Operators of film laminators feed large printed sheets from a pile. They run the machines themselves and pay for the repairs. They need a right and a left vacuum sucker for the feeder head, to pick up the top sheet and forward it to the rollers.

Each sucker must come down to the sheet, grip it and lift it. With the vacuum off, it must stay up, clear of the pile. The feeder supplies vacuum once a sheet, but no compressed air or electricity. The pair sits on one plain shaft, which the feeder swings toward the rollers, and each sucker's height is set by hand, without tools, from its outer side. The setting must survive vibration. Paper dust is constant, and nothing may soil the print. The rubber wears, so an operator must be able to change it at the machine with common hand tools. The price should be in the middle of the market.

| Need | Target or limit |
|---|---|
| Volume | 1,000 pairs a year |
| Carrier shaft | 14 mm diameter |
| Vacuum at the feeder's valve | 40 to 60 kPa |
| Hose to each sucker | up to 1 m; 8 mm tube right, 6 mm left |
| Rate | 100 sheets a minute, each stroke within 150 ms |
| Downward stroke | at least 13 mm |
| Sheet load | 0.15 kg a sucker, from tight card to porous paper (Gurley 10 s) |
| Raised mouth below shaft centre | settable from 45 to 65 mm |
| Pull on the mouth | 17 N |
| Finger torque at the ends of the setting | 0.5 N m |
| Room for each | 75 mm across the shaft, 70 mm along it, 45 mm above its centre |
| Mass of the pair | at most 700 g |
| Life before overhaul | 20 million sheets |

# The design

## What one vacuum pulse has to do

At 100 sheets a minute a cycle lasts 600 ms. One hose must make the cup drop, grip and lift within it. The lifted load is 0.15 kg of sheet plus about 0.04 kg of moving parts, or 1.9 N. The structure must bear 17 N at the cup and a finger torque of 0.5 N m at either end of the height setting.

| Choice | Options | Decision |
|---|---|---|
| Cup movement | Bellows cup on a fixed tube | Only shortens, so it can't come down 13 mm to the sheet |
| | Spring pushes down, vacuum lifts | The cup hangs low when the vacuum is off |
| | **Vacuum drops and lifts, spring holds up** | Needs one hose and parks high |
| Height setting | Barrel screwed into the block | The hose port turns with it |
| | Sliding barrel with a lock screw | Has no fine feed and loses its setting when loosened |
| | **Sliding barrel with a screw beside it** | The port keeps its direction; 1 mm a turn |

## A piston that reverses when paper shuts the cup

A piston in a 22 mm bore has a hollow 14 mm stem. The port opens below the piston. While the cup is open, air reaches the upper chamber through the stem, and vacuum pulls the piston down. The annulus gives at most π/4 × (22² − 14²) = 226 mm², × 40 kPa = 9.0 N. The open cup's air flow takes a share, leaving an estimated 6.3 N with 40 kPa at the elbow.

Once paper closes the cup, a 2.3 mm bleed in the stem empties the cup and upper chamber. Atmosphere on the stem then lifts: 154 mm² × 40 kPa = 6.2 N. A 1.2 mm throttle to the upper chamber sets the speed. Dust goes from the stem straight to the port.

The spring must be soft, with a high preload. A stiffer one, with 1.1 N at home and 0.21 N/mm, would fail twice. At 40 kPa on 1 m of hose, the left cup would stop at about 12.4 mm, against a push of 1.1 + 12.4 × 0.21 = 3.7 N. On porous paper at 60 kPa, the lift would stop about 4.6 mm short, where the push has fallen to 1.1 + 4.6 × 0.21 = 2.1 N. The push must therefore stay between 2.1 and 3.7 N over the whole stroke.

With 0.8 mm wire and 14 coils, the rate is 70,000 × 0.8⁴ / (8 × 16³ × 14) = 0.0625 N/mm. The spring is 72 mm long when free and 33 mm at home, where it gives 39 × 0.0625 = 2.4 N, against 0.4 N of moving weight, so the cup parks up. After the 15 mm stroke it gives 54 × 0.0625 = 3.4 N. About 0.3 N is left at either end for friction and the spring's tolerance. A load a tenth too high would use it all at full stroke, so the spring's drawing must limit it.

A split PTFE ring guides the piston dry, and the stem runs in a bronze bush. A rubber buffer ends the drop; a foam washer in the cap ends the lift.

## Cup and insert

The lip is about 40 mm across. Its 37.6 mm sealing circle gives 1,110 mm² × 40 kPa = 44 N with a perfect seal, so 17 N leaves room for leaks. A steel insert supports the paper and is also the screw that clamps cup and holder to the stem. To change the cup, a 5 mm key turns it while a 12 mm spanner holds the stem. At rest only 4.2 mm of the flats is clear, so a normal spanner needs the cup pulled out 2 mm.

## Height setting beside the barrel

The barrel slides in a greased collar bonded into the block. An M6 rod lies 29.5 mm from its axis, turned by a captive knob. With about 29.8 mm of guide at the outer end, the barrel cocks only above a friction of 29.8 / (2 × 29.5) = 0.5.

The range is 19.3 mm in and 5.7 mm out. At the inner end the collar's 14 mm notches pass the elbow's stem and hexagon, but the barrel's stud nut clears the collar by only about 0.2 mm. A rod nut 4.9 mm high instead of 5.2, which ISO 4032 allows, uses that up, and the stud would take the stop's force. The knob's journal must become 0.5 mm longer.

The thread's lead angle is 3.4°, so it locks itself. A spring washer presses the knob with 20 N and adds drag. The 17 N pull and about 1.9 N of hanging parts leave only 1.1 N to keep the end play closed, so the washer's least force must be asked of its maker.

At a stop, 0.5 N m gives about 0.5 / (0.22 × 0.006) = 380 N. If that went through the M4 stud between rod and barrel, its 10.8 mm lever would give 380 × 10.8 / 3.04 mm³ = 1,350 MPa. Both stops therefore lie between rod and knob: a nut against the journal inward, the rod's head against the knob's bore outward. The torque itself still reaches the stud, at about 121 MPa where it leaves the link head's nut.

## Clamp and two hands

The block is slit to its 14 mm bore and pinched by an M6 screw. At 4 N m the screw pulls about 3.3 kN. If half of it is lost, the grip is 0.1 × 2 × 1,650 × 0.007 = 2.3 N m, against 17 × 0.027 = 0.46 N m from the pull and an estimated 46 × 0.027 = 1.2 N m from the blow that ends the lift.

The units are mirror images. With both barrels on the same side of the shaft, the adjusters face opposite ends. Each port faces the shaft side and has a bought swivelling push-in elbow. There are no cables.

## Pieces at 1,000 pairs a year

This volume suits bar stock and simple tools, without castings. Aluminium keeps the swinging mass down: one block weighs about 72 g, and would weigh 209 g in steel.

| Pieces | Material | Process and its demand on shape |
|---|---|---|
| Blocks | 6061-T6 | Milled plate, straight bores, anodised |
| Collars, barrels, caps | 6061-T6 | Turned; the barrel's bores narrow from the tail, so one chucking aligns them; anodised |
| Pistons, holders | 6061-T6 | Turned, hard anodised |
| Stem bushes | Phosphor bronze | Turned, pressed in |
| Piston rings | PTFE | Turned from tube, slit |
| Cups | Natural rubber | Pressed in a two-part mould, no undercuts |
| Inserts | 11SMnPb30 steel | Turned, broached, drilled, blackened |
| Brackets | 11SMnPb30 steel | Milled, nickel plated |
| Knobs | 11SMnPb30 steel | Turned, knurled, nickel plated |
| Link heads | 11SMnPb30 steel | Sawn square bar, tapped both ways, nickel plated |
| Buffers, stop washers | NBR, foam | Die-cut flat rings |
| Return springs | Stainless 304 | Coiled |

Bought parts are the screws, rods, studs, nuts, circlips, spring washers, O-rings and elbows.

## Assembly and access

1. Press the bush into the barrel from the tail. Add piston, ring, buffer and spring, then the cap with its washer and O-ring.
2. Screw on the holder, cup and insert.
3. Fit stud, nuts and link head.
4. Build knob, bracket and rod; bond the collar into the block and screw the bracket on.
5. Slide the cylinder in from the front while turning the rod into the link head. Lock the nuts, then fit the elbow.

The cap's 30 mm flange passes the 31 mm collar, so the closed cylinder also comes out whole for service.

## Check against the brief

Stroke times and air forces under flow are estimates, still to be tested.

| Target | Verdict |
|---|---|
| 1,000 pairs a year | Met by the chosen processes |
| 14 mm shaft, 8 and 6 mm tube | Met, H8 bore and push-in elbows |
| Hand setting that holds | Range and hand drive met, 0.22 × 0.006 × (20 + 17) = 0.05 N m of the fingers' 0.5; vibration to be tested |
| Parks up without vacuum | Spring 2.4 N against 0.4 N of weight; friction in dust to be tested |
| Cup change with hand tools | Met, key and spanner |
| Clean print | To be tested; the piston runs dry, but the height guide is greased |
| 100 sheets a minute: stroke of 13 mm within 150 ms, 1 m of hose | Right: to be tested, 15 mm in about 90 ms at 40 kPa. Left: to be tested at 40 kPa, with little margin; the spring's 3.4 N at 15 mm is below the 3.7 N that 6 mm tube allows |
| 0.15 kg, all papers | Card and ordinary paper: to be tested, with margin. Porous paper: to be tested at 60 kPa, with little margin; the spring's 2.4 N at the top is above the 2.1 N needed |
| Mouth at 45 to 65 mm | Met, 43.7 to 68.7 mm |
| 17 N pull | Met; stud 17 × 10.8 / 3.04 = 60 MPa, yield about 205 MPa |
| 0.5 N m at the stops | Open until the journal is longer; the stud then bears about 121 MPa, below its yield |
| Room | Met: 65 mm across, 63 mm along with the elbow turned away, 39.3 mm above |
| 700 g a pair | Estimated at 560 g, perhaps nearer 620 g; to be weighed |
| 20 million sheets | Missed by the stud's sum, 121 MPa against about 70 MPa; the rest to be tested |
| Middle price | Not costed; to be worked out before release |

The spring leaves only about 0.3 N for friction at either end of the stroke, and dust could use that up. Release waits until the left stroke is timed at 40 kPa on 1 m of hose, porous paper is lifted within 150 ms at 60 kPa, and the stud's blow, which the spring's preload may add to, is measured.

The stud is the weak spot for life. With only 1.1 N of spring push at the top, the lift would end with a blow of about 40 N and a stress amplitude, with rebound, of up to 105 MPa. At 2.4 N, the net push on a tight sheet at 60 kPa is 9.7 N instead of 8.4 N, so the blow may reach 40 × 9.7 / 8.4 = 46 N, or 46 × 10.8 / 3.04 = 163 MPa at the peak. The amplitude may then reach 105 × 46 / 40 = 121 MPa. VDI 2230's rule for rolled threads allows only about 0.85 × (150 / 4 + 45) = 70 MPa, and poor alignment adds to the stress. The stud must be thicker or the stop softer, and then it needs an endurance run. There is no dust filter or stem wiper, which keeps the cylinder simple but leaves the dry bush exposed. That stays open: the run must be made in paper dust, and a wiper added if the bush wears or sticks.

design.py (build123d, millimetres) builds the pieces and their assembly, and ends with product, the parts list, where each made piece names the folder of its shop programs. Its other words: bodies: what moves as one, the first standing still; joins: how the copies of a body hold; joints: a tree, each at 0 in the pose drawn; flexible: thin and springy; stops: copies that meet at the end of a range; couples: gears, screws, belts and cables; springs: their two ends; order: each copy with the way it comes from, and how far; show: about six seconds of the product at work; stands: false if it is held, hung or bolted down; mounted: what a wall, door or bench holds; part_of: the larger machine; yearly: how many are made in a year; spec: the ratings, loads, sizes and flows of such a product; drives: what moves each axis; tools: tool points with their payload.

FILE: design.py
"""Left and right forwarding sucker for the sheet feeder of a film laminator, for a 14 mm carrier shaft."""

from math import cos, hypot, pi, radians, sin, sqrt, tan

from build123d import *


# Stations (_AT) run along the barrel, from the block's front face toward the cup.
# Turned pieces lie along their own z; their outlines are corners (diameter, z) or (diameter, z, chamfer).
EDGE, LEAD_IN = 0.3, 0.5
RUNNING = 0.05  # play on the diameter, taken off the shaft
COATED = 0.08  # the same between anodised faces, whose coats take up 0.02 to 0.04 of it
BONDED = 0.12  # the same in a bonded seat
BUSH_TIGHT = 0.03  # interference; the bush's bore closes by about as much when it is pressed in
THREAD_PLAY = 0.1  # taken off the flanks of the made male threads, on the diameter: the piston's hard anodising closes its thread by 0.06, the coats of cap and barrel theirs by 0.04
PAIR_GAP = 1

# Block
BLOCK_W, BLOCK_T, BLOCK_H = 65, 20, 40
BLOCK_CORNER, BLOCK_EDGE = 1, 0.4
SHAFT_D, SHAFT_X = 14, 18  # H8, for the feeder's 14 mm carrier shaft
SLIT = 1.5
CLAMP_D, CLAMP_PITCH, CLAMP_X = 6, 1, 6
CLAMP_CLEAR, CLAMP_SCREW_L = 6.6, 18
AXIS_X, AXIS_Z = 45, BLOCK_H / 2
M4, M4_PITCH, M4_DRILL, M4_CLEAR = 4, 0.7, 3.3, 4.5

# Collar: the greased sleeve in which the barrel slides, notched on both sides for the elbow's stem and, once that is tightened, its hexagon
COLLAR_D, COLLAR_H, NOTCH_D = 38, 9, 14
SLEEVE_D, SLEEVE_L = 33.5, 22  # guides over 30 mm, so that the rod's pull cocks the barrel fast only above a friction of 0.5
GREASE_AT, GREASE_W, GREASE_DEPTH = -8, 3, 0.3
SET_TRAVEL = 25  # of the height setting

# Barrel
BARREL_D, BARREL_END = 31, 38
TAIL_AT, BORE_D, STROKE = -27.5, 22, 15
SHOULDER_AT, CHAMBER_D, FLOOR_AT = 5, 18.5, 28
LEDGE_AT, LEDGE_D = 36, 14.5
PORT_AT, PORT_D, PORT_PITCH, PORT_DRILL = 29, 9.73, 0.907, 8.7  # Rp1/8, ISO 7-1, tapped through: an R1/8 stem can go in 7.4
STUD_AT, STUD_L, STUD_PROUD = 32.5, 25, 1.3

# Cap, stop washer and stem bush
CAP_D, CAP_FLANGE = 30, 2.5
CAP_THREAD_D, FINE_PITCH, CAP_THREAD_L = 24, 1, 5
ORING_D, ORING_CORD, GLAND_D, GLAND_W = 22, 1.5, 24.4, 2
CAP_RECESS_D, CAP_RECESS, STOP_SEAT_D, STOP_SEAT_W = 17, 3, 18.5, 2.1
CAP_KEY, CAP_KEY_DEPTH, CAP_PILOT_D, CAP_PILOT_DEPTH = 6, 3.5, 6.1, 4.2
STOP_D, STOP_HOLE, STOP_T = 18.2, 5, 2
BUSH_D, BUSH_L, BUSH_FLANGE_D, BUSH_FLANGE = 16, 13, 17.2, 1.2

# Piston, with its ring, buffer and spring
STEM_D, STEM_END = 14, 42.2
LAND_D, CROWN_D, CROWN_H, CROWN_SLOT_W, CROWN_SLOT = 21.7, 15, 3, 3, 1.5
RING_BORE, RING_W, RING_GAP, RING_GROOVE_W = 19, 4, 0.8, 4.1
SPRING_PILOT_D, SPRING_PILOT_L, WAIST_D, WAIST_L = 14.8, 4.5, 12, 4
BUFFER_D, BUFFER_HOLE = 21.2, 14.6
BLEED_D, THROTTLE_D, THROTTLE_L = 2.3, 1.2, 6
NOSE_D, NOSE_L, FLATS_AF = 13.4, 6, 12
NOSE_THREAD_D, NOSE_THREAD = 8, 13
RETURN_OUTER, RETURN_WIRE, RETURN_COILS, RETURN_FREE = 16.8, 0.8, 14, 72  # soft and well preloaded: 2.4 N at home, 3.4 N at full stroke

# Holder, cup and insert
HOLDER_D, HOLDER_T = 25, 3
CUP_D, CUP_WALL, CUP_ANGLE = 40, 1.8, 41
CUP_HOLE, CUP_SQUEEZE = 13.6, 0.3
INSERT_D, INSERT_T, INSERT_RIM = 26, 1.6, 0.6
INSERT_BOSS_D, NECK_D, NECK_L, INSERT_L, INSERT_BORE = 14, 10, 2.6, 16, 4.5
SOCKET_AF, SOCKET_PILOT_D = 5, 5.1
SOCKET_DEPTH, SOCKET_PILOT_DEPTH = 4.5, 4.7
HOLES, HOLE_D, HOLE_R, HOLE_SLANT, HOLE_L = 6, 2, 6, 48, 5.8
GROOVE_DEPTH = 0.45

# Bracket
BRACKET_W, BRACKET_T, BRACKET_Y = 35, 8, 2
FOOT_H, TOWER_W, TOWER_H = 9.5, 15, 17
BRACKET_SCREW_X = 13
BRACKET_SCREW_L, BRACKET_THREAD, BRACKET_DEPTH = 16, 10, 13  # tapped through into the collar's seat; the screws end 0.9 short of the collar
TONGUE_L, TONGUE_W, TONGUE_H, POCKET_DEPTH = 14, 5, 1.5, 1.8
BEARING_D = 8.2  # the knob floats, and follows the rod to where the stud's thread leaves it

# Knob, rod and link
KNOB_D, KNOB_L, KNOB_GAP, KNOB_CHAMFER = 15.5, 21.5, 0.7, 0.8
KNURL_TEETH, KNURL_LEAD, KNURL_DEPTH, KNURL_ROOT_W, KNURL_VEE = 30, 84, 0.3, 0.4, 150  # DIN 82 RGE 1.6; root and vee are measured along the axis
SHANK_D, SHANK_PROUD = 8, 3  # the journal's end is the inward stop
WAVE_D, WAVE_HOLE, WAVE_T, WAVE_FREE, WAVES = 13, 8.4, 0.3, 1.1, 2
CLIP_GROOVE_D, CLIP_GROOVE_W, CLIP_T = 7.6, 0.9, 0.8  # DIN 471, 8 x 0.8
KNOB_BORE = 10.5
RUNOUT_D, RUNOUT_L = 6.8, 3  # room in the knob for the fillet and the thread's run-out under the rod's head, ISO 4762
ROD_D, ROD_PITCH, ROD_DRILL = 6, 1, 5
ROD_L, ROD_SHORT = 50, 0.5  # its tip ends short of the stud
HEAD_W, HEAD_L, HEAD_CORNER, HEAD_SINK = 9, 14, 0.5, 0.35
ROD_NUT_AF, ROD_NUT_H, STUD_NUT_AF, STUD_NUT_H = 10, 5.2, 7, 3.2

# Push-in elbow
ELBOW_IN, ELBOW_OUT, ELBOW_AF, ELBOW_HEX_L = 4.5, 3.8, 12, 3.5
SWIVEL_D, SWIVEL_L, KNEE_D, KNEE_OUT = 12.8, 10, 11.4, 21
MOUTH_D, FLARE_FROM, MOUTH_FROM, MOUTH_TO, GRIP_RING_D, GRIP_RING_L = 15.6, 5.5, 9, 19, 14.4, 1.5
ELBOW_BORE, SPIGOT_D, SPIGOT_L, GRIP_SEAT_D, GRIP_SEAT_L, GRIP_BORE = 5, 8, 7, 13, 6, 10.5
RIGHT_TUBE, LEFT_TUBE = 8, 6
RIGHT_SWIVEL, LEFT_SWIVEL = 28, -1  # degrees above the barrel's direction

# Places that follow from the sizes
ROD_RISE = BLOCK_H + FOOT_H - AXIS_Z
CAP_L = GLAND_W + CAP_THREAD_L
CAP_FLOOR = CAP_L - CAP_RECESS
CROWN_AT = TAIL_AT + CAP_FLOOR + STOP_T
BUFFER_FACE = SHOULDER_AT - STROKE
PISTON_FACE = BUFFER_FACE - STOP_T
SPRING_SEAT = LEDGE_AT - BUSH_L
CUP_AT = STEM_END + HOLDER_T
INSERT_AT = CUP_AT + CUP_WALL - CUP_SQUEEZE + INSERT_T
CUP_DEPTH = (CUP_D - HOLDER_D) / 2 * tan(radians(CUP_ANGLE))
LIP_AT = CUP_AT + CUP_DEPTH + CUP_WALL * cos(radians(CUP_ANGLE))
KNOB_AT = -(BRACKET_Y + BRACKET_T + KNOB_GAP)
SHANK_L = KNOB_GAP + BRACKET_T + SHANK_PROUD
ROD_NUT_AT = STUD_AT - HEAD_L / 2 - ROD_NUT_H
ROD_AT = STUD_AT - M4 / 2 - ROD_SHORT - ROD_L
# Both stops of the height setting lie between rod and knob, so that the fingers' force never bends the stud:
# inward the rod's nut meets the knob's journal, outward the rod's head meets the floor of the knob's bore.
SET_IN = ROD_NUT_AT - (KNOB_AT + SHANK_L)
SET_OUT = SET_TRAVEL - SET_IN
KNOB_BORE_L = ROD_AT + SET_OUT - (KNOB_AT - KNOB_L)
KNOB_THREAD = KNOB_L + SHANK_L - KNOB_BORE_L - RUNOUT_L
STEM_PLAY = COATED + BUSH_TIGHT  # leaves 0.05 once the stem is coated and the bush pressed in

LOW = (Align.CENTER, Align.CENTER, Align.MIN)
SIDES = (-1, 1)


def chamfered(corners):
    """A closed outline as plain points (diameter, z)."""
    points = []
    for i, (d, z, *size) in enumerate(corners):
        if not size:
            points.append((d, z))
            continue
        for other_d, other_z, *_ in (corners[i - 1], corners[(i + 1) % len(corners)]):
            share = size[0] / hypot((other_d - d) / 2, other_z - z)
            points.append((d + (other_d - d) * share, z + (other_z - z) * share))
    return points


def half_section(corners):
    with BuildSketch(Plane.XZ) as section:
        Polygon(*[(d / 2, z) for d, z in chamfered(corners)], align=None)
    return section.sketch


def hole(plane, *steps, lead=EDGE, point=0):
    """The room of a hole that goes into the plane: steps of (diameter, depth), a chamfered mouth, and the drill's point angle."""
    first, (last, bottom) = steps[0][0], steps[-1]
    corners, top = [(0, 0), (first + 2 * lead, 0)], lead
    for d, depth in steps:
        corners += [(d, -top), (d, -depth)]
        top = depth
    corners.append((0, -bottom - (last / 2 / tan(radians(point / 2)) if point else 0)))
    with BuildPart() as room:
        revolve(half_section(list(dict.fromkeys(corners))), Axis.Z)
    return plane.location * room.part


def hexagon(across_flats, z=0):
    with BuildSketch(Plane.XY.offset(z)) as outline:
        RegularPolygon(across_flats / 2, 6, major_radius=False)
    return outline.sketch


def turned_corners(across_flats, across_corners, z0, z1):
    """The outline that chamfers the corners of a bar at both of its ends, at 30 degrees."""
    face, beyond = across_flats - 0.2, across_corners + 0.2
    drop = (beyond - face) / 2 * tan(radians(30))
    return [(0, z0), (face, z0), (beyond, z0 + drop), (beyond, z1 - drop), (face, z1), (0, z1)]


# ---------------------------------------------------------------- frame


def block(hand):
    """Origin at the inner lower front corner; hand is 1 for the right block and -1 for the left."""
    def front(x):
        return Plane((x, 0, AXIS_Z), z_dir=(0, -1, 0))

    def rear(x):
        return Plane((x, BLOCK_T, AXIS_Z), z_dir=(0, 1, 0))

    with BuildPart() as part:
        with BuildSketch(Plane.XZ):
            RectangleRounded(BLOCK_W, BLOCK_H, BLOCK_CORNER, align=Align.MIN)
        extrude(amount=-BLOCK_T)
        faces = part.faces().sort_by(Axis.Y)
        chamfer(faces[0].edges() + faces[-1].edges(), BLOCK_EDGE)
        # Shaft clamp
        for z, way in ((BLOCK_H, 1), (0, -1)):
            add(hole(Plane((SHAFT_X, BLOCK_T / 2, z), z_dir=(0, 0, way)), (SHAFT_D, BLOCK_H / 2), lead=BLOCK_EDGE), mode=Mode.SUBTRACT)
        with Locations((0, BLOCK_T / 2, 0)):
            Box(SHAFT_X, SLIT, BLOCK_H, align=(Align.MIN, Align.CENTER, Align.MIN), mode=Mode.SUBTRACT)
        add(hole(front(CLAMP_X), (CLAMP_D, BLOCK_T / 2), lead=0), mode=Mode.SUBTRACT)
        add(hole(rear(CLAMP_X), (CLAMP_CLEAR, BLOCK_T / 2)), mode=Mode.SUBTRACT)
        # Seat of the collar
        for face in (front(AXIS_X), rear(AXIS_X)):
            add(hole(face, (SLEEVE_D, BLOCK_T / 2), lead=BLOCK_EDGE), mode=Mode.SUBTRACT)
        # Pocket for the bracket's tongue
        with BuildSketch(Plane.XY.offset(BLOCK_H)):
            with Locations((AXIS_X, BRACKET_Y + BRACKET_T / 2)):
                SlotOverall(TONGUE_L, TONGUE_W)
        extrude(amount=-POCKET_DEPTH, mode=Mode.SUBTRACT)
        chamfer(part.faces().sort_by(Axis.Z)[-1].inner_wires()[0].edges(), EDGE)
        # Threads for the bracket
        for side in SIDES:
            top = Plane((AXIS_X + side * BRACKET_SCREW_X, BRACKET_Y + BRACKET_T / 2, BLOCK_H))
            add(hole(top, (M4, BRACKET_THREAD), (M4_DRILL, BRACKET_DEPTH), lead=0, point=140), mode=Mode.SUBTRACT)
        if hand < 0:
            mirror(about=Plane.YZ, mode=Mode.REPLACE)
    return part.part


def make_right_block():
    return block(1)


def make_left_block():
    return block(-1)


GREASE_D, GREASE_GROOVE = BARREL_D + 2 * GREASE_DEPTH, (GREASE_AT - GREASE_W / 2, GREASE_AT + GREASE_W / 2)
COLLAR_OUTLINE = [
    (SLEEVE_D - BONDED, -SLEEVE_L, EDGE), (SLEEVE_D - BONDED, 0), (COLLAR_D, 0, EDGE), (COLLAR_D, COLLAR_H, EDGE), (BARREL_D, COLLAR_H, LEAD_IN),
    (BARREL_D, GREASE_GROOVE[1]), (GREASE_D, GREASE_GROOVE[1]), (GREASE_D, GREASE_GROOVE[0]), (BARREL_D, GREASE_GROOVE[0]), (BARREL_D, -SLEEVE_L, EDGE)]


def make_collar():
    """Origin on the face that seats on the block; the notches lie on x. The thin sleeve is bonded in with retaining compound, and so stays round and on size."""
    with BuildPart() as part:
        revolve(half_section(COLLAR_OUTLINE), Axis.Z)
        with BuildSketch(Plane.YZ):
            with Locations((0, COLLAR_H)):
                Circle(NOTCH_D / 2)
        extrude(amount=COLLAR_D, both=True, mode=Mode.SUBTRACT)
    return part.part


def make_bracket():
    """Origin in the middle of its foot. The tongue under it locates it on the block, square to the barrel."""
    with BuildPart() as part:
        with BuildSketch(Plane.XZ):
            Rectangle(BRACKET_W, FOOT_H, align=(Align.CENTER, Align.MIN))
            Rectangle(TOWER_W, TOWER_H, align=(Align.CENTER, Align.MIN))
        extrude(amount=BRACKET_T / 2, both=True)
        chamfer(part.faces().sort_by(Axis.Z)[-1].edges(), BLOCK_EDGE)
        with BuildSketch():
            SlotOverall(TONGUE_L - COATED, TONGUE_W - COATED)
        extrude(amount=-TONGUE_H)
        chamfer(part.faces().sort_by(Axis.Z)[0].edges(), EDGE)
        add(hole(Plane((0, BRACKET_T / 2, FOOT_H), z_dir=(0, 1, 0)), (BEARING_D, BRACKET_T)), mode=Mode.SUBTRACT)
        for side in SIDES:
            add(hole(Plane((side * BRACKET_SCREW_X, 0, FOOT_H)), (M4_CLEAR, FOOT_H), lead=0), mode=Mode.SUBTRACT)
    return part.part


# ---------------------------------------------------------------- cylinder

CAP_CORE_D = CAP_THREAD_D - FINE_PITCH
BARREL_THREAD_END = TAIL_AT + CAP_L + 1.5 * FINE_PITCH
BARREL_OUTLINE = [
    (BARREL_D - COATED, TAIL_AT, LEAD_IN), (BARREL_D - COATED, BARREL_END, LEAD_IN),
    # The inside, from the front to the tail
    (LEDGE_D, BARREL_END, EDGE), (LEDGE_D, LEDGE_AT), (BUSH_D, LEDGE_AT), (BUSH_D, FLOOR_AT, EDGE), (CHAMBER_D, FLOOR_AT),
    (CHAMBER_D, SHOULDER_AT, 0.2), (BORE_D, SHOULDER_AT),
    (BORE_D, BARREL_THREAD_END + 1.7), (CAP_CORE_D, BARREL_THREAD_END + 1), (CAP_CORE_D, BARREL_THREAD_END), (CAP_THREAD_D, BARREL_THREAD_END),
    (CAP_THREAD_D, TAIL_AT + GLAND_W), (GLAND_D, TAIL_AT + GLAND_W), (GLAND_D, TAIL_AT, EDGE)]


def barrel(hand):
    """Origin level with the block's face; the stud stands on +y and the port faces the other unit.
    Both are tapped right through the wall. The bush covers the stud's hole, and the port opens into the chamber beside the bush."""
    radius = BARREL_D / 2
    with BuildPart() as part:
        revolve(half_section(BARREL_OUTLINE), Axis.Z)
        add(hole(Plane((-radius, 0, PORT_AT), z_dir=(-1, 0, 0)), (PORT_D, radius), lead=0), mode=Mode.SUBTRACT)
        add(hole(Plane((0, radius, STUD_AT), z_dir=(0, 1, 0)), (M4, radius), lead=0), mode=Mode.SUBTRACT)
        if hand < 0:
            mirror(about=Plane.YZ, mode=Mode.REPLACE)
    return part.part


def make_right_barrel():
    return barrel(1)


def make_left_barrel():
    return barrel(-1)


CAP_OUTLINE = [
    (0, -CAP_FLANGE), (CAP_D, -CAP_FLANGE, LEAD_IN), (CAP_D, 0), (ORING_D, 0), (ORING_D, GLAND_W), (CAP_THREAD_D, GLAND_W),
    (CAP_THREAD_D, CAP_L, 0.7), (CAP_RECESS_D, CAP_L, EDGE), (CAP_RECESS_D, CAP_FLOOR + STOP_SEAT_W), (STOP_SEAT_D, CAP_FLOOR + STOP_SEAT_W),
    (STOP_SEAT_D, CAP_FLOOR), (0, CAP_FLOOR)]


def make_cap():
    """Origin on the face that seats on the barrel's tail. The stop washer snaps behind the lip of the recess.
    Its flange passes through the collar, so that the cylinder goes in whole."""
    with BuildPart() as part:
        revolve(half_section(CAP_OUTLINE), Axis.Z)
        add(hole(Plane((0, 0, -CAP_FLANGE), z_dir=(0, 0, -1)), (CAP_PILOT_D, CAP_PILOT_DEPTH), lead=0, point=140), mode=Mode.SUBTRACT)
        extrude(hexagon(CAP_KEY, -CAP_FLANGE), amount=CAP_KEY_DEPTH, mode=Mode.SUBTRACT)
    return part.part


def rubber_washer(d, bore):
    with BuildPart() as part:
        with BuildSketch():
            Circle(d / 2)
            Circle(bore / 2, mode=Mode.SUBTRACT)
        extrude(amount=STOP_T)
    return part.part


def make_stop_washer():
    """Ends the lift softly, since the blow goes on through the link's stud."""
    return rubber_washer(STOP_D, STOP_HOLE)


def make_buffer():
    """Ends the drop, on the barrel's shoulder. It is stretched over the piston's pilot, and the spring stands on it."""
    return rubber_washer(BUFFER_D, BUFFER_HOLE)


BUSH_OUTLINE = [
    (BUSH_FLANGE_D, -BUSH_L), (BUSH_FLANGE_D, BUSH_FLANGE - BUSH_L), (BUSH_D + BUSH_TIGHT, BUSH_FLANGE - BUSH_L), (BUSH_D + BUSH_TIGHT, -2 * LEAD_IN),
    (BUSH_D - LEAD_IN, 0), (STEM_D, 0, 0.2), (STEM_D, -BUSH_L, EDGE)]


def make_stem_bush():
    """Pressed in from the tail; origin on the end that stops on the barrel's ledge. The flange is the spring's seat, clear of the port."""
    with BuildPart() as part:
        revolve(half_section(BUSH_OUTLINE), Axis.Z)
    return part.part


PISTON_L, PISTON_HEAD = STEM_END - CROWN_AT, PISTON_FACE - CROWN_AT
PASSAGE_D = NOSE_THREAD_D - FINE_PITCH
RING_MIDDLE = (CROWN_H + PISTON_HEAD) / 2
RING_GROOVE_D, RING_GROOVE = RING_BORE - COATED, (RING_MIDDLE - RING_GROOVE_W / 2, RING_MIDDLE + RING_GROOVE_W / 2)
WAIST = (PISTON_HEAD + SPRING_PILOT_L, PISTON_HEAD + SPRING_PILOT_L + WAIST_L)
BLEED_Z = sum(WAIST) / 2
PISTON_OUTLINE = [
    (0, 0), (CROWN_D, 0, EDGE), (CROWN_D, CROWN_H), (LAND_D, CROWN_H, EDGE),
    (LAND_D, RING_GROOVE[0]), (RING_GROOVE_D, RING_GROOVE[0]), (RING_GROOVE_D, RING_GROOVE[1]), (LAND_D, RING_GROOVE[1]), (LAND_D, PISTON_HEAD, EDGE),
    (SPRING_PILOT_D, PISTON_HEAD), (SPRING_PILOT_D, WAIST[0] - LEAD_IN), (STEM_D - STEM_PLAY, WAIST[0]),
    (WAIST_D, WAIST[0]), (WAIST_D, WAIST[1]), (STEM_D - STEM_PLAY, WAIST[1]),
    (STEM_D - STEM_PLAY, PISTON_L - NOSE_L - LEAD_IN), (NOSE_D, PISTON_L - NOSE_L), (NOSE_D, PISTON_L, EDGE), (0, PISTON_L)]


def make_piston():
    """Origin on the crown. Only its ring touches the bore. The bleed in the stem's waist leads the cup's air, with its dust, straight to the port.
    The upper chamber is a dead end behind the throttle, which sets the speed both ways; the crown's slot keeps that open on the stop washer.
    The nose is thinner than the stem and stays outside the bush; a spanner on its flats holds the piston while the insert is turned."""
    with BuildPart() as part:
        revolve(half_section(PISTON_OUTLINE), Axis.Z)
        add(hole(Plane.XY.offset(PISTON_L), (NOSE_THREAD_D, NOSE_THREAD), (PASSAGE_D, PISTON_L - THROTTLE_L), lead=0, point=140), mode=Mode.SUBTRACT)
        Cylinder(THROTTLE_D / 2, THROTTLE_L, align=LOW, mode=Mode.SUBTRACT)
        Box(BORE_D, CROWN_SLOT_W, CROWN_SLOT, align=LOW, mode=Mode.SUBTRACT)
        with Locations(Plane((0, 0, BLEED_Z), z_dir=(1, 0, 0))):
            Cylinder(BLEED_D / 2, STEM_D, align=LOW, mode=Mode.SUBTRACT)
        with Locations([(0, side * (FLATS_AF + STEM_D) / 2, PISTON_L - NOSE_L) for side in SIDES]):
            Box(STEM_D, STEM_D, NOSE_L, align=LOW, mode=Mode.SUBTRACT)
    return part.part


RING_D = BORE_D - RUNNING
RING_OUTLINE = [(RING_BORE, -RING_W / 2), (RING_D, -RING_W / 2, EDGE), (RING_D, RING_W / 2, EDGE), (RING_BORE, RING_W / 2)]


def make_piston_ring():
    """A split ring that guides and seals the piston, dry, and wears in place of the barrel; origin in its middle."""
    with BuildPart() as part:
        revolve(half_section(RING_OUTLINE), Axis.Z)
        Box(BORE_D, RING_GAP, RING_W, align=(Align.MIN, Align.CENTER, Align.CENTER), mode=Mode.SUBTRACT)
    return part.part


RETURN_FITTED = SPRING_SEAT - BUFFER_FACE


def make_return_spring():
    with BuildPart() as part:
        with BuildSketch():
            Circle(RETURN_OUTER / 2)
            Circle(RETURN_OUTER / 2 - RETURN_WIRE, mode=Mode.SUBTRACT)
        extrude(amount=RETURN_FITTED)
    return part.part


# ---------------------------------------------------------------- suction head

HOLDER_OUTLINE = [(NECK_D, 0), (HOLDER_D, 0, EDGE), (HOLDER_D, HOLDER_T, EDGE), (NECK_D, HOLDER_T, EDGE)]


def make_cup_holder():
    """Backs the cup, centred on the insert's neck; origin on the face that bears on the stem."""
    with BuildPart() as part:
        revolve(half_section(HOLDER_OUTLINE), Axis.Z)
    return part.part


def make_cup():
    """A dish of even wall with a square-cut lip, drawn free; origin on its back."""
    slope = radians(CUP_ANGLE)
    knee, rim = HOLDER_D / 2, CUP_D / 2
    with BuildPart() as part:
        with BuildSketch(Plane.XZ) as section:
            Polygon((CUP_HOLE / 2, 0), (knee, 0), (rim, CUP_DEPTH), (rim - CUP_WALL * sin(slope), CUP_DEPTH + CUP_WALL * cos(slope)),
                    (knee - CUP_WALL * tan(slope / 2), CUP_WALL), (CUP_HOLE / 2, CUP_WALL), align=None)
            fillet(section.vertices().sort_by(Axis.X)[2:4], 1)
            fillet(section.vertices().sort_by(Axis.X)[-2:], EDGE)
        revolve(axis=Axis.Z)
    return part.part


INSERT_SEAT = INSERT_AT - CUP_AT
INSERT_RELIEF_D, INSERT_RELIEF_W = 6.6, 2
INSERT_THREAD_AT = -INSERT_SEAT - NECK_L - INSERT_RELIEF_W
INSERT_OUTLINE = [
    (INSERT_BORE, -INSERT_L), (NOSE_THREAD_D, -INSERT_L, 0.7), (NOSE_THREAD_D, INSERT_THREAD_AT), (INSERT_RELIEF_D, INSERT_THREAD_AT),
    (INSERT_RELIEF_D, -INSERT_SEAT - NECK_L), (NECK_D - COATED, -INSERT_SEAT - NECK_L, EDGE), (NECK_D - COATED, -INSERT_SEAT), (INSERT_BOSS_D, -INSERT_SEAT),
    (INSERT_BOSS_D, -INSERT_T), (INSERT_D, -INSERT_T, INSERT_T - INSERT_RIM), (INSERT_D, 0), (INSERT_BORE, 0)]


def make_insert():
    """The paper's support, which is also the socket screw that clamps cup and holder on the stem; origin on its face.
    It is tightened with 3 N m; its steel neck bears 9."""
    with BuildPart() as part:
        revolve(half_section(INSERT_OUTLINE), Axis.Z)
        add(hole(Plane.XY, (SOCKET_PILOT_D, SOCKET_PILOT_DEPTH), lead=0, point=140), mode=Mode.SUBTRACT)
        extrude(hexagon(SOCKET_AF), amount=-SOCKET_DEPTH, mode=Mode.SUBTRACT)
        for turn in range(0, 180, 360 // HOLES):
            with BuildSketch(Plane.YZ.rotated((0, 0, turn))):
                RegularPolygon(GROOVE_DEPTH, 4)
            extrude(amount=INSERT_D, both=True, mode=Mode.SUBTRACT)
        for place in PolarLocations(HOLE_R, HOLES, start_angle=180 / HOLES):
            with Locations(place * Rot(0, HOLE_SLANT, 0)):
                Cylinder(HOLE_D / 2, 2 * HOLE_L, mode=Mode.SUBTRACT)
    return part.part


# ---------------------------------------------------------------- height adjuster

CLIP_FLANK = KNOB_GAP + BRACKET_T + CLIP_T
JOURNAL_OUTLINE = [
    (SHANK_D - RUNNING, 0), (SHANK_D - RUNNING, CLIP_FLANK - CLIP_GROOVE_W), (CLIP_GROOVE_D, CLIP_FLANK - CLIP_GROOVE_W), (CLIP_GROOVE_D, CLIP_FLANK),
    (SHANK_D - RUNNING, CLIP_FLANK), (SHANK_D - RUNNING, SHANK_L, EDGE), (ROD_D, SHANK_L)]
KNOB_OUTLINE = [(ROD_D, -KNOB_L), (KNOB_D, -KNOB_L, KNOB_CHAMFER), (KNOB_D, 0, KNOB_CHAMFER), *JOURNAL_OUTLINE]
KNURL_ROOT_D, KNURL_PITCH = KNOB_D - 2 * KNURL_DEPTH, KNURL_LEAD / KNURL_TEETH


def knurl_tooth():
    """The diamond where a right-hand and a left-hand ridge cross; it stands on +x, a little sunk into the root."""
    flank = [(KNURL_ROOT_D / 2 + rise, (KNURL_PITCH - KNURL_ROOT_W) / 2 - rise * tan(radians(KNURL_VEE / 2))) for rise in (-0.05, KNURL_DEPTH - 0.02)]
    with BuildPart() as tooth:
        for hand, mode in ((1, Mode.ADD), (-1, Mode.INTERSECT)):
            with BuildSketch(Plane.XZ):
                Polygon(*flank, *[(r, -z) for r, z in reversed(flank)], align=None)
            extrude(amount=KNURL_PITCH, dir=(0, pi * KNURL_ROOT_D, hand * KNURL_LEAD), both=True, mode=mode)
    return tooth.part


def make_knob():
    """A captive nut with a diamond-knurled grip; origin on the grip's front face."""
    rows = int(KNOB_L / KNURL_PITCH)
    with BuildPart() as part:
        revolve(half_section([(ROD_D, -KNOB_L), (KNURL_ROOT_D, -KNOB_L), (KNURL_ROOT_D, 0), *JOURNAL_OUTLINE]), Axis.Z)
        add(hole(Plane((0, 0, -KNOB_L), z_dir=(0, 0, -1)), (KNOB_BORE, KNOB_BORE_L), (RUNOUT_D, KNOB_BORE_L + RUNOUT_L), point=140), mode=Mode.SUBTRACT)
        with Locations([Location((0, 0, (row * KNURL_PITCH - KNOB_L) / 2), row * 180 / KNURL_TEETH) for row in range(-rows, rows + 1)]):
            with PolarLocations(0, KNURL_TEETH):
                add(knurl_tooth())
        revolve(half_section([(0, -KNOB_L), *KNOB_OUTLINE[1:3], (SHANK_D + 1, 0), (SHANK_D + 1, SHANK_L + 1), (0, SHANK_L + 1)]), Axis.Z, mode=Mode.INTERSECT)
    return part.part


HEAD_OUTLINE = turned_corners(HEAD_W, HEAD_W * sqrt(2), -HEAD_L / 2, HEAD_L / 2)


def make_link_head():
    """Tapped along for the rod and across for the stud, and locked on each by a nut; origin where the two cross.
    Either end takes the rod, so half turns on the stud bring it within 0.18 of the knob's height."""
    with BuildPart() as part:
        with BuildSketch():
            RectangleRounded(HEAD_W, HEAD_W, HEAD_CORNER)
        extrude(amount=HEAD_L / 2, both=True)
        revolve(half_section(HEAD_OUTLINE), Axis.Z, mode=Mode.INTERSECT)
        for side in SIDES:
            add(hole(Plane((0, 0, side * HEAD_L / 2), z_dir=(0, 0, side)), (ROD_D, HEAD_L / 2), lead=HEAD_SINK), mode=Mode.SUBTRACT)
            add(hole(Plane((0, side * HEAD_W / 2, 0), z_dir=(0, side, 0)), (M4, HEAD_W / 2)), mode=Mode.SUBTRACT)
    return part.part


# ---------------------------------------------------------------- bought parts


def cap_screw(d, length, head_d, key):
    """ISO 4762"""
    with BuildPart() as part:
        revolve(half_section([(0, -length), (d, -length, d / 10), (d, 0), (head_d, 0), (head_d, d, d / 10), (0, d)]), Axis.Z)
        extrude(hexagon(key, d), amount=-0.55 * d, mode=Mode.SUBTRACT)
    return part.part


def make_bracket_screw():
    return cap_screw(M4, BRACKET_SCREW_L, 7, 3)


def make_clamp_screw():
    return cap_screw(CLAMP_D, CLAMP_SCREW_L, 10, 5)


def make_rod():
    """Fully threaded; its head lies in the knob's bore, where a key reaches it."""
    return cap_screw(ROD_D, ROD_L, 10, 5)


def make_stud():
    """ISO 4026"""
    with BuildPart() as part:
        revolve(half_section([(0, -STUD_L), (M4, -STUD_L, M4 / 10), (M4, 0, EDGE), (0, 0)]), Axis.Z)
        extrude(hexagon(M4 / 2), amount=-0.6 * M4, mode=Mode.SUBTRACT)
    return part.part


def nut(d, across_flats, height):
    with BuildPart() as part:
        extrude(hexagon(across_flats), amount=height)
        revolve(half_section(turned_corners(across_flats, across_flats / cos(radians(30)), 0, height)), Axis.Z, mode=Mode.INTERSECT)
        Hole(d / 2)
    return part.part


def make_rod_nut():
    return nut(ROD_D, ROD_NUT_AF, ROD_NUT_H)


def make_stud_nut():
    return nut(M4, STUD_NUT_AF, STUD_NUT_H)


def make_wave_washer():
    """A single bow, which springs back from being pressed flat. Drawn free, 0.4 higher than its gap; origin in its middle."""
    turns = [radians(a) for a in range(0, 360, 10)]
    with BuildPart() as part:
        with BuildLine():
            rims = [Spline([(d / 2 * cos(a), d / 2 * sin(a), (WAVE_FREE - WAVE_T) / 2 * cos(WAVES * a) - WAVE_T / 2) for a in turns], periodic=True)
                    for d in (WAVE_HOLE, WAVE_D)]
        extrude(Face.make_surface_from_curves(*[rim.edge() for rim in rims]), amount=WAVE_T, dir=(0, 0, 1))
    return part.part


def make_o_ring():
    with BuildPart() as part:
        Torus((ORING_D + ORING_CORD) / 2, ORING_CORD / 2)
    return part.part


def make_circlip():
    """DIN 471, 8 x 0.8, open toward +x."""
    with BuildPart() as part:
        with BuildSketch():
            with Locations((-0.2, 0)):
                Circle(5.2)
            with BuildLine():
                Polyline((1.8, 4.8), (5.9, 3.5), (6.8, 0.9), (6.8, -0.9), (5.9, -3.5), (1.8, -4.8), close=True)
            make_face()
            Circle(CLIP_GROOVE_D / 2, mode=Mode.SUBTRACT)
            Rectangle(SHANK_D, 1.4, align=(Align.MIN, Align.CENTER), mode=Mode.SUBTRACT)
            with Locations((5.1, 2), (5.1, -2)):
                Circle(0.6, mode=Mode.SUBTRACT)
        extrude(amount=CLIP_T)
    return part.part


SWIVEL_OUT = ELBOW_OUT + ELBOW_HEX_L + 0.2


def make_elbow_base():
    """R1/8 stem, hexagon and the spigot on which the body swivels; origin at the barrel's surface."""
    with BuildPart() as part:
        extrude(hexagon(ELBOW_AF, ELBOW_OUT), amount=ELBOW_HEX_L)
        revolve(half_section(turned_corners(ELBOW_AF, ELBOW_AF / cos(radians(30)), ELBOW_OUT, ELBOW_OUT + ELBOW_HEX_L)), Axis.Z, mode=Mode.INTERSECT)
        revolve(half_section([(0, -ELBOW_IN), (PORT_D, -ELBOW_IN, 0.6), (PORT_D, ELBOW_OUT + 1), (SPIGOT_D, ELBOW_OUT + 1),
                              (SPIGOT_D, SWIVEL_OUT + SPIGOT_L), (0, SWIVEL_OUT + SPIGOT_L)]), Axis.Z)
        Hole(ELBOW_BORE / 2)
    return part.part


def make_elbow_body():
    """Origin at the knee; it swivels about z, and the tube enters from +x."""
    foot = SWIVEL_OUT - KNEE_OUT
    with BuildPart() as part:
        with BuildSketch() as leg:
            with BuildLine():
                heel = CenterArc((0, 0), KNEE_D / 2, 90, 90)
                Polyline(heel @ 1, (MOUTH_TO, 0), (MOUTH_TO, MOUTH_D / 2), (MOUTH_FROM, MOUTH_D / 2), (FLARE_FROM, KNEE_D / 2), heel @ 0)
            make_face()
            shoulder, mouth = leg.vertices().group_by(Axis.Y)[-1].sort_by(Axis.X)
            fillet(shoulder, 4)
            fillet(mouth, LEAD_IN)
        revolve(axis=Axis.X)
        revolve(half_section([(0, foot), (SWIVEL_D, foot, EDGE), (SWIVEL_D, foot + SWIVEL_L, EDGE), (KNEE_D - 0.4, foot + SWIVEL_L), (KNEE_D - 0.4, 0), (0, 0)]), Axis.Z)
        add(hole(Plane((0, 0, foot), z_dir=(0, 0, -1)), (SPIGOT_D, SPIGOT_L), (ELBOW_BORE, ELBOW_BORE / 2 - foot), lead=0), mode=Mode.SUBTRACT)
        add(hole(Plane.YZ.offset(MOUTH_TO), (GRIP_SEAT_D, GRIP_SEAT_L), (RIGHT_TUBE, MOUTH_TO - MOUTH_FROM), (ELBOW_BORE - 1, MOUTH_TO), lead=0), mode=Mode.SUBTRACT)
    return part.part


def grip_ring(tube):
    """The metal guide ring with the ten teeth that hold the tube; origin on the body's mouth."""
    with BuildPart() as part:
        revolve(half_section([(GRIP_SEAT_D, -GRIP_SEAT_L), (GRIP_SEAT_D, 0), (GRIP_RING_D, 0), (GRIP_RING_D, GRIP_RING_L, EDGE), (GRIP_BORE, GRIP_RING_L),
                              (GRIP_BORE, 0.8), (GRIP_BORE + 1, 0.8), (GRIP_BORE + 1, -0.4), (tube - 1, -0.4), (tube - 1, -0.8), (GRIP_BORE, -0.8), (GRIP_BORE, -GRIP_SEAT_L)]), Axis.Z)
        with PolarLocations(tube / 2, 10):
            Box(1.6, 0.9, 2, mode=Mode.SUBTRACT)
    return part.part


def make_right_grip_ring():
    return grip_ring(RIGHT_TUBE)


def make_left_grip_ring():
    return grip_ring(LEFT_TUBE)


def release_collar(tube, flanges):
    """Flanges are (diameter, from, to), measured from the body's mouth; a barb keeps the collar in the guide ring."""
    end = flanges[-1][2]
    with BuildPart() as part:
        revolve(half_section([(0, -0.4), (GRIP_BORE - 0.5, -0.4), (GRIP_BORE + 0.8, 0.8), (GRIP_BORE, 0.8), (GRIP_BORE, end), (0, end)]), Axis.Z)
        for d, start, top in flanges:
            with BuildSketch(Plane.XZ) as section:
                with Locations((0, start)):
                    Rectangle(d / 2, top - start, align=Align.MIN)
                fillet(section.vertices().group_by(Axis.X)[-1], 0.7)
            revolve(axis=Axis.Z)
        add(hole(Plane.XY.offset(end), (tube + 0.1, 2 * end), lead=LEAD_IN), mode=Mode.SUBTRACT)
    return part.part


def make_right_release_collar():
    return release_collar(RIGHT_TUBE, [(15.4, 3.5, 6)])


def make_left_release_collar():
    return release_collar(LEFT_TUBE, [(14.2, 2.3, 4.6), (13.6, 4.7, 6.8)])


# ---------------------------------------------------------------- places

HANDS = (1, -1)  # copy 1 is on the right unit, copy 2 on the left
SWIVEL = {1: RIGHT_SWIVEL, -1: LEFT_SWIVEL}
INSERT_TURN, CLIP_TURN, ROD_NUT_TURN = {1: 10, -1: 7}, {1: -8, -1: -88}, {1: 5, -1: 25}
STUD_NUT_TURN, ELBOW_TURN = {1: 0, -1: 12}, {1: 15, -1: 40}


def centre(hand):
    return hand * (PAIR_GAP / 2 + AXIS_X)


def on_barrel(hand, station, turn=0, rise=0):
    """On the barrel's axis, or so far above it, with z toward the cup."""
    return Location((centre(hand), -station, AXIS_Z + rise), (90, 0, 0)) * Rot(0, 0, turn)


def on_rod(hand, station, turn=0):
    return on_barrel(hand, station, turn, ROD_RISE)


def on_stud(hand, rise):
    return Location((centre(hand), -STUD_AT, AXIS_Z + rise), (0, 0, STUD_NUT_TURN[hand]))


def on_block(hand, across=0, rise=0):
    """On top of the block, in the bracket's middle plane."""
    return Location((centre(hand) + across, BRACKET_Y + BRACKET_T / 2, BLOCK_H + rise))


def on_port(hand, out=0, swivel=0):
    """On the port's axis with z away from the barrel, and x toward the cup, raised by the swivel."""
    origin = (centre(hand) - hand * (BARREL_D / 2 + out), -PORT_AT, AXIS_Z)
    return Plane(origin, x_dir=(0, -cos(radians(swivel)), sin(radians(swivel))), z_dir=(-hand, 0, 0)).location


def on_mouth(hand):
    return on_port(hand, KNEE_OUT, SWIVEL[hand]) * Plane.YZ.offset(MOUTH_TO).location

if __name__ == "__main__":
    collar, bracket, cap, stop_washer, bush = make_collar(), make_bracket(), make_cap(), make_stop_washer(), make_stem_bush()
    piston, ring, buffer, return_spring = make_piston(), make_piston_ring(), make_buffer(), make_return_spring()
    holder, cup, insert = make_cup_holder(), make_cup(), make_insert()
    knob, head, rod, stud, rod_nut, stud_nut = make_knob(), make_link_head(), make_rod(), make_stud(), make_rod_nut(), make_stud_nut()
    bracket_screw, clamp_screw, wave_washer, o_ring, circlip = make_bracket_screw(), make_clamp_screw(), make_wave_washer(), make_o_ring(), make_circlip()
    assembly = Compound(children=[
        Location((PAIR_GAP / 2, 0, 0)) * make_right_block(),  # Right block-1
        Location((-PAIR_GAP / 2, 0, 0)) * make_left_block(),  # Left block-1
        *[Location((h * (PAIR_GAP / 2 + CLAMP_X), BLOCK_T, AXIS_Z), (-90, 0, 0)) * clamp_screw for h in HANDS],  # Clamp screw
        *[on_barrel(h, 0) * collar for h in HANDS],  # Collar
        on_barrel(1, 0) * make_right_barrel(),  # Right barrel-1
        on_barrel(-1, 0) * make_left_barrel(),  # Left barrel-1
        *[on_barrel(h, TAIL_AT) * cap for h in HANDS],  # Cap
        *[on_barrel(h, TAIL_AT + GLAND_W / 2) * o_ring for h in HANDS],  # Cap seal
        *[on_barrel(h, CROWN_AT - STOP_T) * stop_washer for h in HANDS],  # Stop washer
        *[on_barrel(h, LEDGE_AT) * bush for h in HANDS],  # Stem bush
        *[on_barrel(h, CROWN_AT) * piston for h in HANDS],  # Piston
        *[on_barrel(h, CROWN_AT + RING_MIDDLE) * ring for h in HANDS],  # Piston ring
        *[on_barrel(h, PISTON_FACE) * buffer for h in HANDS],  # Buffer
        *[on_barrel(h, BUFFER_FACE) * return_spring for h in HANDS],  # Return spring
        *[on_barrel(h, STEM_END) * holder for h in HANDS],  # Cup holder
        *[on_barrel(h, CUP_AT) * cup for h in HANDS],  # Cup
        *[on_barrel(h, INSERT_AT, INSERT_TURN[h]) * insert for h in HANDS],  # Insert
        *[on_block(h) * bracket for h in HANDS],  # Bracket
        *[on_block(h, s * BRACKET_SCREW_X, FOOT_H) * bracket_screw for h in HANDS for s in SIDES],  # Bracket screw
        *[on_rod(h, KNOB_AT) * knob for h in HANDS],  # Knob
        *[on_rod(h, KNOB_AT + KNOB_GAP / 2) * wave_washer for h in HANDS],  # Wave washer
        *[on_rod(h, -BRACKET_Y, CLIP_TURN[h]) * circlip for h in HANDS],  # Circlip
        *[on_rod(h, ROD_AT) * Rot(180, 0, 0) * rod for h in HANDS],  # Rod
        *[on_rod(h, ROD_NUT_AT, ROD_NUT_TURN[h]) * rod_nut for h in HANDS],  # Rod nut
        *[on_rod(h, STUD_AT) * head for h in HANDS],  # Link head
        *[on_stud(h, ROD_RISE + HEAD_W / 2 + STUD_PROUD) * stud for h in HANDS],  # Stud
        *[on_stud(h, rise) * stud_nut for h in HANDS for rise in (BARREL_D / 2, ROD_RISE - HEAD_W / 2 - STUD_NUT_H)],  # Stud nut
        on_port(1, 0, ELBOW_TURN[1]) * make_elbow_base(),  # Right elbow base-1
        on_port(1, KNEE_OUT, RIGHT_SWIVEL) * make_elbow_body(),  # Right elbow body-1
        on_mouth(1) * make_right_grip_ring(),  # Right grip ring-1
        on_mouth(1) * make_right_release_collar(),  # Right release collar-1
        on_port(-1, 0, ELBOW_TURN[-1]) * make_elbow_base(),  # Left elbow base-1
        on_port(-1, KNEE_OUT, LEFT_SWIVEL) * make_elbow_body(),  # Left elbow body-1
        on_mouth(-1) * make_left_grip_ring(),  # Left grip ring-1
        on_mouth(-1) * make_left_release_collar(),  # Left release collar-1
    ])


# ---------------------------------------------------------------- product

CUP_RATING = 17


def spot(place, z=0):
    return [round(v, 3) for v in (place * Pos(0, 0, z)).position]


def thread(male, d, pitch, start, end):
    return {"male": male, "d": d, "pitch": pitch, "from": list(start), "to": list(end)}


def axial_thread(male, d, pitch, start, end):
    return thread(male, d, pitch, (0, 0, start), (0, 0, end))


def barrel_threads(hand):
    radius = BARREL_D / 2
    return [axial_thread(False, CAP_THREAD_D, FINE_PITCH, TAIL_AT + GLAND_W, BARREL_THREAD_END),
            thread(False, M4, M4_PITCH, (0, radius, STUD_AT), (0, BUSH_D / 2, STUD_AT)),
            thread(False, PORT_D, PORT_PITCH, (-hand * radius, 0, PORT_AT), (-hand * BUSH_D / 2, 0, PORT_AT))]


def elbow_pieces(side, tube):
    name = f"swivel push-in elbow PL{tube}-01, R1/8 with sealant to {tube} mm tube, for -1 to 10 bar"
    return {f"{side} elbow base": {"bought": name, "material": "brass", "finish": "brass", "grams": 7, "threads": [axial_thread(True, PORT_D, PORT_PITCH, ELBOW_OUT, -ELBOW_IN)]},
            f"{side} elbow body": {"bought": name, "material": "PBT", "finish": "#26262b plastic", "grams": 4},
            f"{side} grip ring": {"bought": name, "material": "stainless steel", "finish": "nickel", "grams": 2},
            f"{side} release collar": {"bought": name, "material": "acetal", "finish": "#0a35dc plastic", "grams": 0.8}}


def unit(hand):
    """Bodies, joins, joints and order of assembly of one sucker."""
    side, n = ("Right", 1) if hand > 0 else ("Left", 2)
    name = side.lower()

    def one(*pieces):
        return [f"{piece}-{n}" for piece in pieces]

    def own(*pieces):
        return [f"{side} {piece}-1" for piece in pieces]

    def two(piece):
        return [f"{piece}-{2 * n - 1}", f"{piece}-{2 * n}"]

    def put(copies, way, travel):
        return {"put": copies, "from": way, "travel": travel}

    ahead, behind, above = [0, -1, 0], [0, 1, 0], [0, 0, 1]
    barrel_body, head_body, knob_body, elbow_body = (f"{name} {body}" for body in ("barrel", "suction head", "knob", "elbow"))
    height, knob, piston, swivel = (f"{name} {joint}" for joint in ("height", "knob", "piston", "swivel"))
    barrel_nut, head_nut = two("Stud nut")
    return {
        "bodies": {
            barrel_body: own("barrel", "elbow base") + two("Stud nut")
            + one("Cap", "Cap seal", "Stop washer", "Stem bush", "Return spring", "Stud", "Link head", "Rod", "Rod nut"),
            head_body: one("Piston", "Piston ring", "Buffer", "Cup holder", "Cup", "Insert"),
            knob_body: one("Knob", "Circlip"),
            elbow_body: own("elbow body", "grip ring", "release collar")},
        "joins": [
            one("Collar") + own("block") + ["glue"], one("Stem bush") + own("barrel") + ["press"], one("Stop washer", "Cap") + ["snap"],
            one("Piston ring", "Piston") + ["snap"], one("Circlip", "Knob") + ["snap"], own("grip ring", "elbow body") + ["press"]],
        "joints": [
            {"name": knob, "type": "hinge", "on": "frame", "moves": knob_body, "at": spot(on_block(hand, rise=FOOT_H)), "axis": behind,
             "range": [-SET_IN * 360 / ROD_PITCH, SET_OUT * 360 / ROD_PITCH], "holds_by": one("Wave washer", "Bracket")},
            {"name": height, "type": "slide", "on": "frame", "moves": barrel_body, "at": spot(on_barrel(hand, 0)), "axis": ahead, "range": [-SET_IN, SET_OUT]},
            {"name": piston, "type": "slide", "on": barrel_body, "moves": head_body, "at": spot(on_barrel(hand, FLOOR_AT)), "axis": ahead, "range": [0, STROKE]},
            {"name": swivel, "type": "hinge", "on": barrel_body, "moves": elbow_body, "at": spot(on_port(hand, SWIVEL_OUT + SPIGOT_L / 2)), "axis": [1, 0, 0],
             "holds_by": own("elbow body", "elbow base")}],
        "couples": [{"follows": height, "drive": knob, "ratio": ROD_PITCH / 360, "between": one("Rod", "Knob")}],
        "stops": [
            {"joint": piston, "at": 0, "between": one("Piston", "Stop washer")},
            {"joint": piston, "at": STROKE, "between": one("Buffer") + own("barrel")},
            {"joint": height, "at": SET_OUT, "between": one("Rod", "Knob")},
            {"joint": height, "at": -SET_IN, "between": one("Rod nut", "Knob")}],
        "springs": [{"copy": f"Return spring-{n}", "from": [barrel_body, spot(on_barrel(hand, SPRING_SEAT))], "to": [head_body, spot(on_barrel(hand, BUFFER_FACE))]}],
        # Lift: 6.2 N at 40 kPa and 9.2 N at 60 on a tight sheet; uncoated paper (Gurley 15 s) leaks 17 to 22 L/min and leaves 3.2 to 2.5 N.
        # The spring adds 2.4 N at home and 3.4 N at full stroke; with the cup down, head and payload weigh 1.9 N.
        # Drop: 6.3 N with 40 kPa at the elbow and 9.1 N with 60, the cup open. The throttle sets the speed of both strokes.
        "drives": [{"joint": piston, "by": own("barrel") + one("Piston"), "rated": 4.5, "peak": 9.2, "speed": 350, "brake": False}],
        "tools": [{"on": f"Cup-{n}", "at": spot(on_barrel(hand, LIP_AT)), "payload_kg": 0.15}],
        "work": [{"drive": knob, "by": "finger", "out": height, "travel": SET_TRAVEL, "newtons": CUP_RATING}],
        "loads": [
            {"on": f"Insert-{n}", "newtons": CUP_RATING, "way": ahead},
            {"joint": knob, "newton_metres": 0.5}],  # the fingers' full force, which gives 380 N between rod and knob at a stop
        "flows": [{"of": "air", "bar": -0.6, "in": spot(on_barrel(hand, INSERT_AT - 1)), "out": spot(on_mouth(hand), 4), "bore": BLEED_D}],
        "order": [
            {"group": f"{name} cap", "steps": [{"put": one("Cap")}, put(one("Stop washer"), ahead, 5), put(one("Cap seal"), ahead, 10)]},
            {"group": f"{name} plunger", "steps": [
                {"put": one("Piston")}, put(one("Piston ring"), behind, 10), put(one("Buffer"), ahead, 55), put(one("Return spring"), ahead, 55)]},
            {"group": f"{name} sucker", "steps": [{"put": one("Insert")}, put(one("Cup"), behind, 22), put(one("Cup holder"), behind, 15)]},
            {"group": f"{name} cylinder", "steps": [
                {"put": own("barrel")}, put(one("Stem bush"), behind, 65), put([f"@{name} plunger"], behind, 72), put([f"@{name} cap"], behind, 12),
                put([f"@{name} sucker"], ahead, 12),
                put(one("Stud"), above, 8), put([barrel_nut], above, 22), put([head_nut], above, 16), put(one("Link head"), above, 12)]},
            {"group": f"{name} adjuster", "steps": [
                {"put": one("Bracket")}, put(one("Wave washer"), behind, 3), put(one("Knob"), behind, 15), put(one("Circlip"), ahead, 4),
                put(one("Rod"), behind, 65), put(one("Rod nut"), ahead, 12)]},
            # As the cylinder slides in, the key turns the rod into the link head, up to its nut.
            {"group": f"{name} unit", "steps": [
                {"put": own("block")}, put(one("Collar"), ahead, 24), put(one("Clamp screw"), behind, 20),
                put([f"@{name} adjuster"], above, 20), put(two("Bracket screw"), above, 20), put([f"@{name} cylinder"], ahead, 62),
                put(own("elbow base", "elbow body", "grip ring", "release collar"), [-hand, 0, 0], 10)]}]}


def both(key):
    return unit(1)[key] + unit(-1)[key]


def move(**joints):
    return {f"{side} {joint}": value for joint, value in joints.items() for side in ("right", "left")}


ALUMINIUM, STEEL = "aluminium 6061-T6", "free-cutting steel 11SMnPb30"
GOLD, HARD_GREY = "#d9b470 anodised aluminium", "#5c524d anodised aluminium"

# Supply: the feeder's rotary valve gives 40 to 60 kPa of vacuum, once a sheet, through up to 1 m of hose to each elbow. There are no electrics, and the hoses belong to the feeder.
product = {
    "name": "Vacuum forwarding sucker pair for a sheet feeder, 14 mm bore",
    "yearly": 1000,
    "part_of": "sheet feeder of a film laminator",
    "stands": False,
    "mounted": ["Right block-1", "Left block-1"],
    "pieces": {
        "Right block": {"folder": "right_block", "material": ALUMINIUM, "finish": GOLD},
        "Left block": {"folder": "left_block", "material": ALUMINIUM, "finish": GOLD},
        "Collar": {"folder": "collar", "material": ALUMINIUM, "finish": GOLD},
        "Right barrel": {"folder": "right_barrel", "material": ALUMINIUM, "finish": GOLD, "threads": barrel_threads(1)},
        "Left barrel": {"folder": "left_barrel", "material": ALUMINIUM, "finish": GOLD, "threads": barrel_threads(-1)},
        "Cap": {"folder": "cap", "material": ALUMINIUM, "finish": GOLD, "threads": [axial_thread(True, CAP_THREAD_D, FINE_PITCH, GLAND_W, CAP_L)]},
        "Stop washer": {"folder": "stop_washer", "material": "foam", "finish": "black foam"},
        "Stem bush": {"folder": "stem_bush", "material": "phosphor bronze", "finish": "bronze"},
        "Piston": {"folder": "piston", "material": ALUMINIUM, "finish": HARD_GREY, "threads": [axial_thread(False, NOSE_THREAD_D, FINE_PITCH, PISTON_L, PISTON_L - NOSE_THREAD)]},
        "Piston ring": {"folder": "piston_ring", "material": "PTFE", "finish": "#2b2b2b plastic", "flexible": True},
        "Buffer": {"folder": "buffer", "material": "rubber NBR", "finish": "black rubber"},
        "Return spring": {"folder": "return_spring", "material": "stainless steel 304", "finish": "stainless steel"},
        "Cup holder": {"folder": "cup_holder", "material": ALUMINIUM, "finish": HARD_GREY},
        "Cup": {"folder": "cup", "material": "rubber NR", "finish": "#1488e0 rubber"},
        "Insert": {"folder": "insert", "material": STEEL, "finish": "blackened steel", "threads": [axial_thread(True, NOSE_THREAD_D, FINE_PITCH, INSERT_THREAD_AT, -INSERT_L)]},
        "Bracket": {"folder": "bracket", "material": STEEL, "finish": "nickel"},
        "Knob": {"folder": "knob", "material": STEEL, "finish": "nickel", "threads": [axial_thread(False, ROD_D, ROD_PITCH, SHANK_L, SHANK_L - KNOB_THREAD)]},
        "Link head": {"folder": "link_head", "material": STEEL, "finish": "nickel"},
        "Clamp screw": {"bought": f"ISO4762 M{CLAMP_D}x{CLAMP_SCREW_L}"},
        "Bracket screw": {"bought": f"ISO4762 M{M4}x{BRACKET_SCREW_L}", "finish": "nickel"},
        "Rod": {"bought": f"ISO4762 M{ROD_D}x{ROD_L} fully threaded", "finish": "zinc steel"},  # class 8.8
        "Rod nut": {"bought": f"ISO4032 M{ROD_D}", "finish": "zinc steel"},
        "Stud": {"bought": f"ISO4026 M{M4}x{STUD_L}", "material": "stainless steel 304", "finish": "stainless steel"},  # A2: tough and unplated
        "Stud nut": {"bought": f"ISO4032 M{M4}", "finish": "zinc steel"},
        "Wave washer": {"bought": f"curved spring washer {WAVE_HOLE} x {WAVE_D} x {WAVE_T}, {WAVE_FREE} high, 20 N at {KNOB_GAP} mm", "material": "stainless spring steel 301",
                        "finish": "stainless steel", "grams": 0.1, "flexible": True},
        "Cap seal": {"bought": f"ORING {ORING_D}x{ORING_CORD}", "material": "rubber NBR"},
        "Circlip": {"bought": "external circlip DIN 471 8x0.8", "material": "spring steel", "finish": "blackened steel", "grams": 0.2, "flexible": True},
        **elbow_pieces("Right", RIGHT_TUBE),
        **elbow_pieces("Left", LEFT_TUBE)},
    "bodies": {"frame": ["Right block-1", "Left block-1"], **unit(1)["bodies"], **unit(-1)["bodies"]},
    "joins": both("joins"),
    "joints": both("joints"),
    "couples": both("couples"),
    "stops": both("stops"),
    "springs": both("springs"),
    "drives": both("drives"),
    "tools": both("tools"),
    "order": [*both("order"), {"put": ["@right unit"]}, {"put": ["@left unit"], "from": [-1, 0, 0], "travel": 20}],
    "show": [
        {"move": move(knob=-5040, swivel=-30), "seconds": 1.6},
        {"move": move(knob=0, swivel=0), "seconds": 1.6},
        {"move": move(piston=STROKE), "seconds": 0.7},
        {"move": move(piston=0), "seconds": 0.7},
        {"move": move(piston=STROKE), "seconds": 0.7},
        {"move": move(piston=0), "seconds": 0.7}],
    "spec": {"grams": 560, "work": both("work"), "loads": both("loads"), "flows": both("flows")},
}
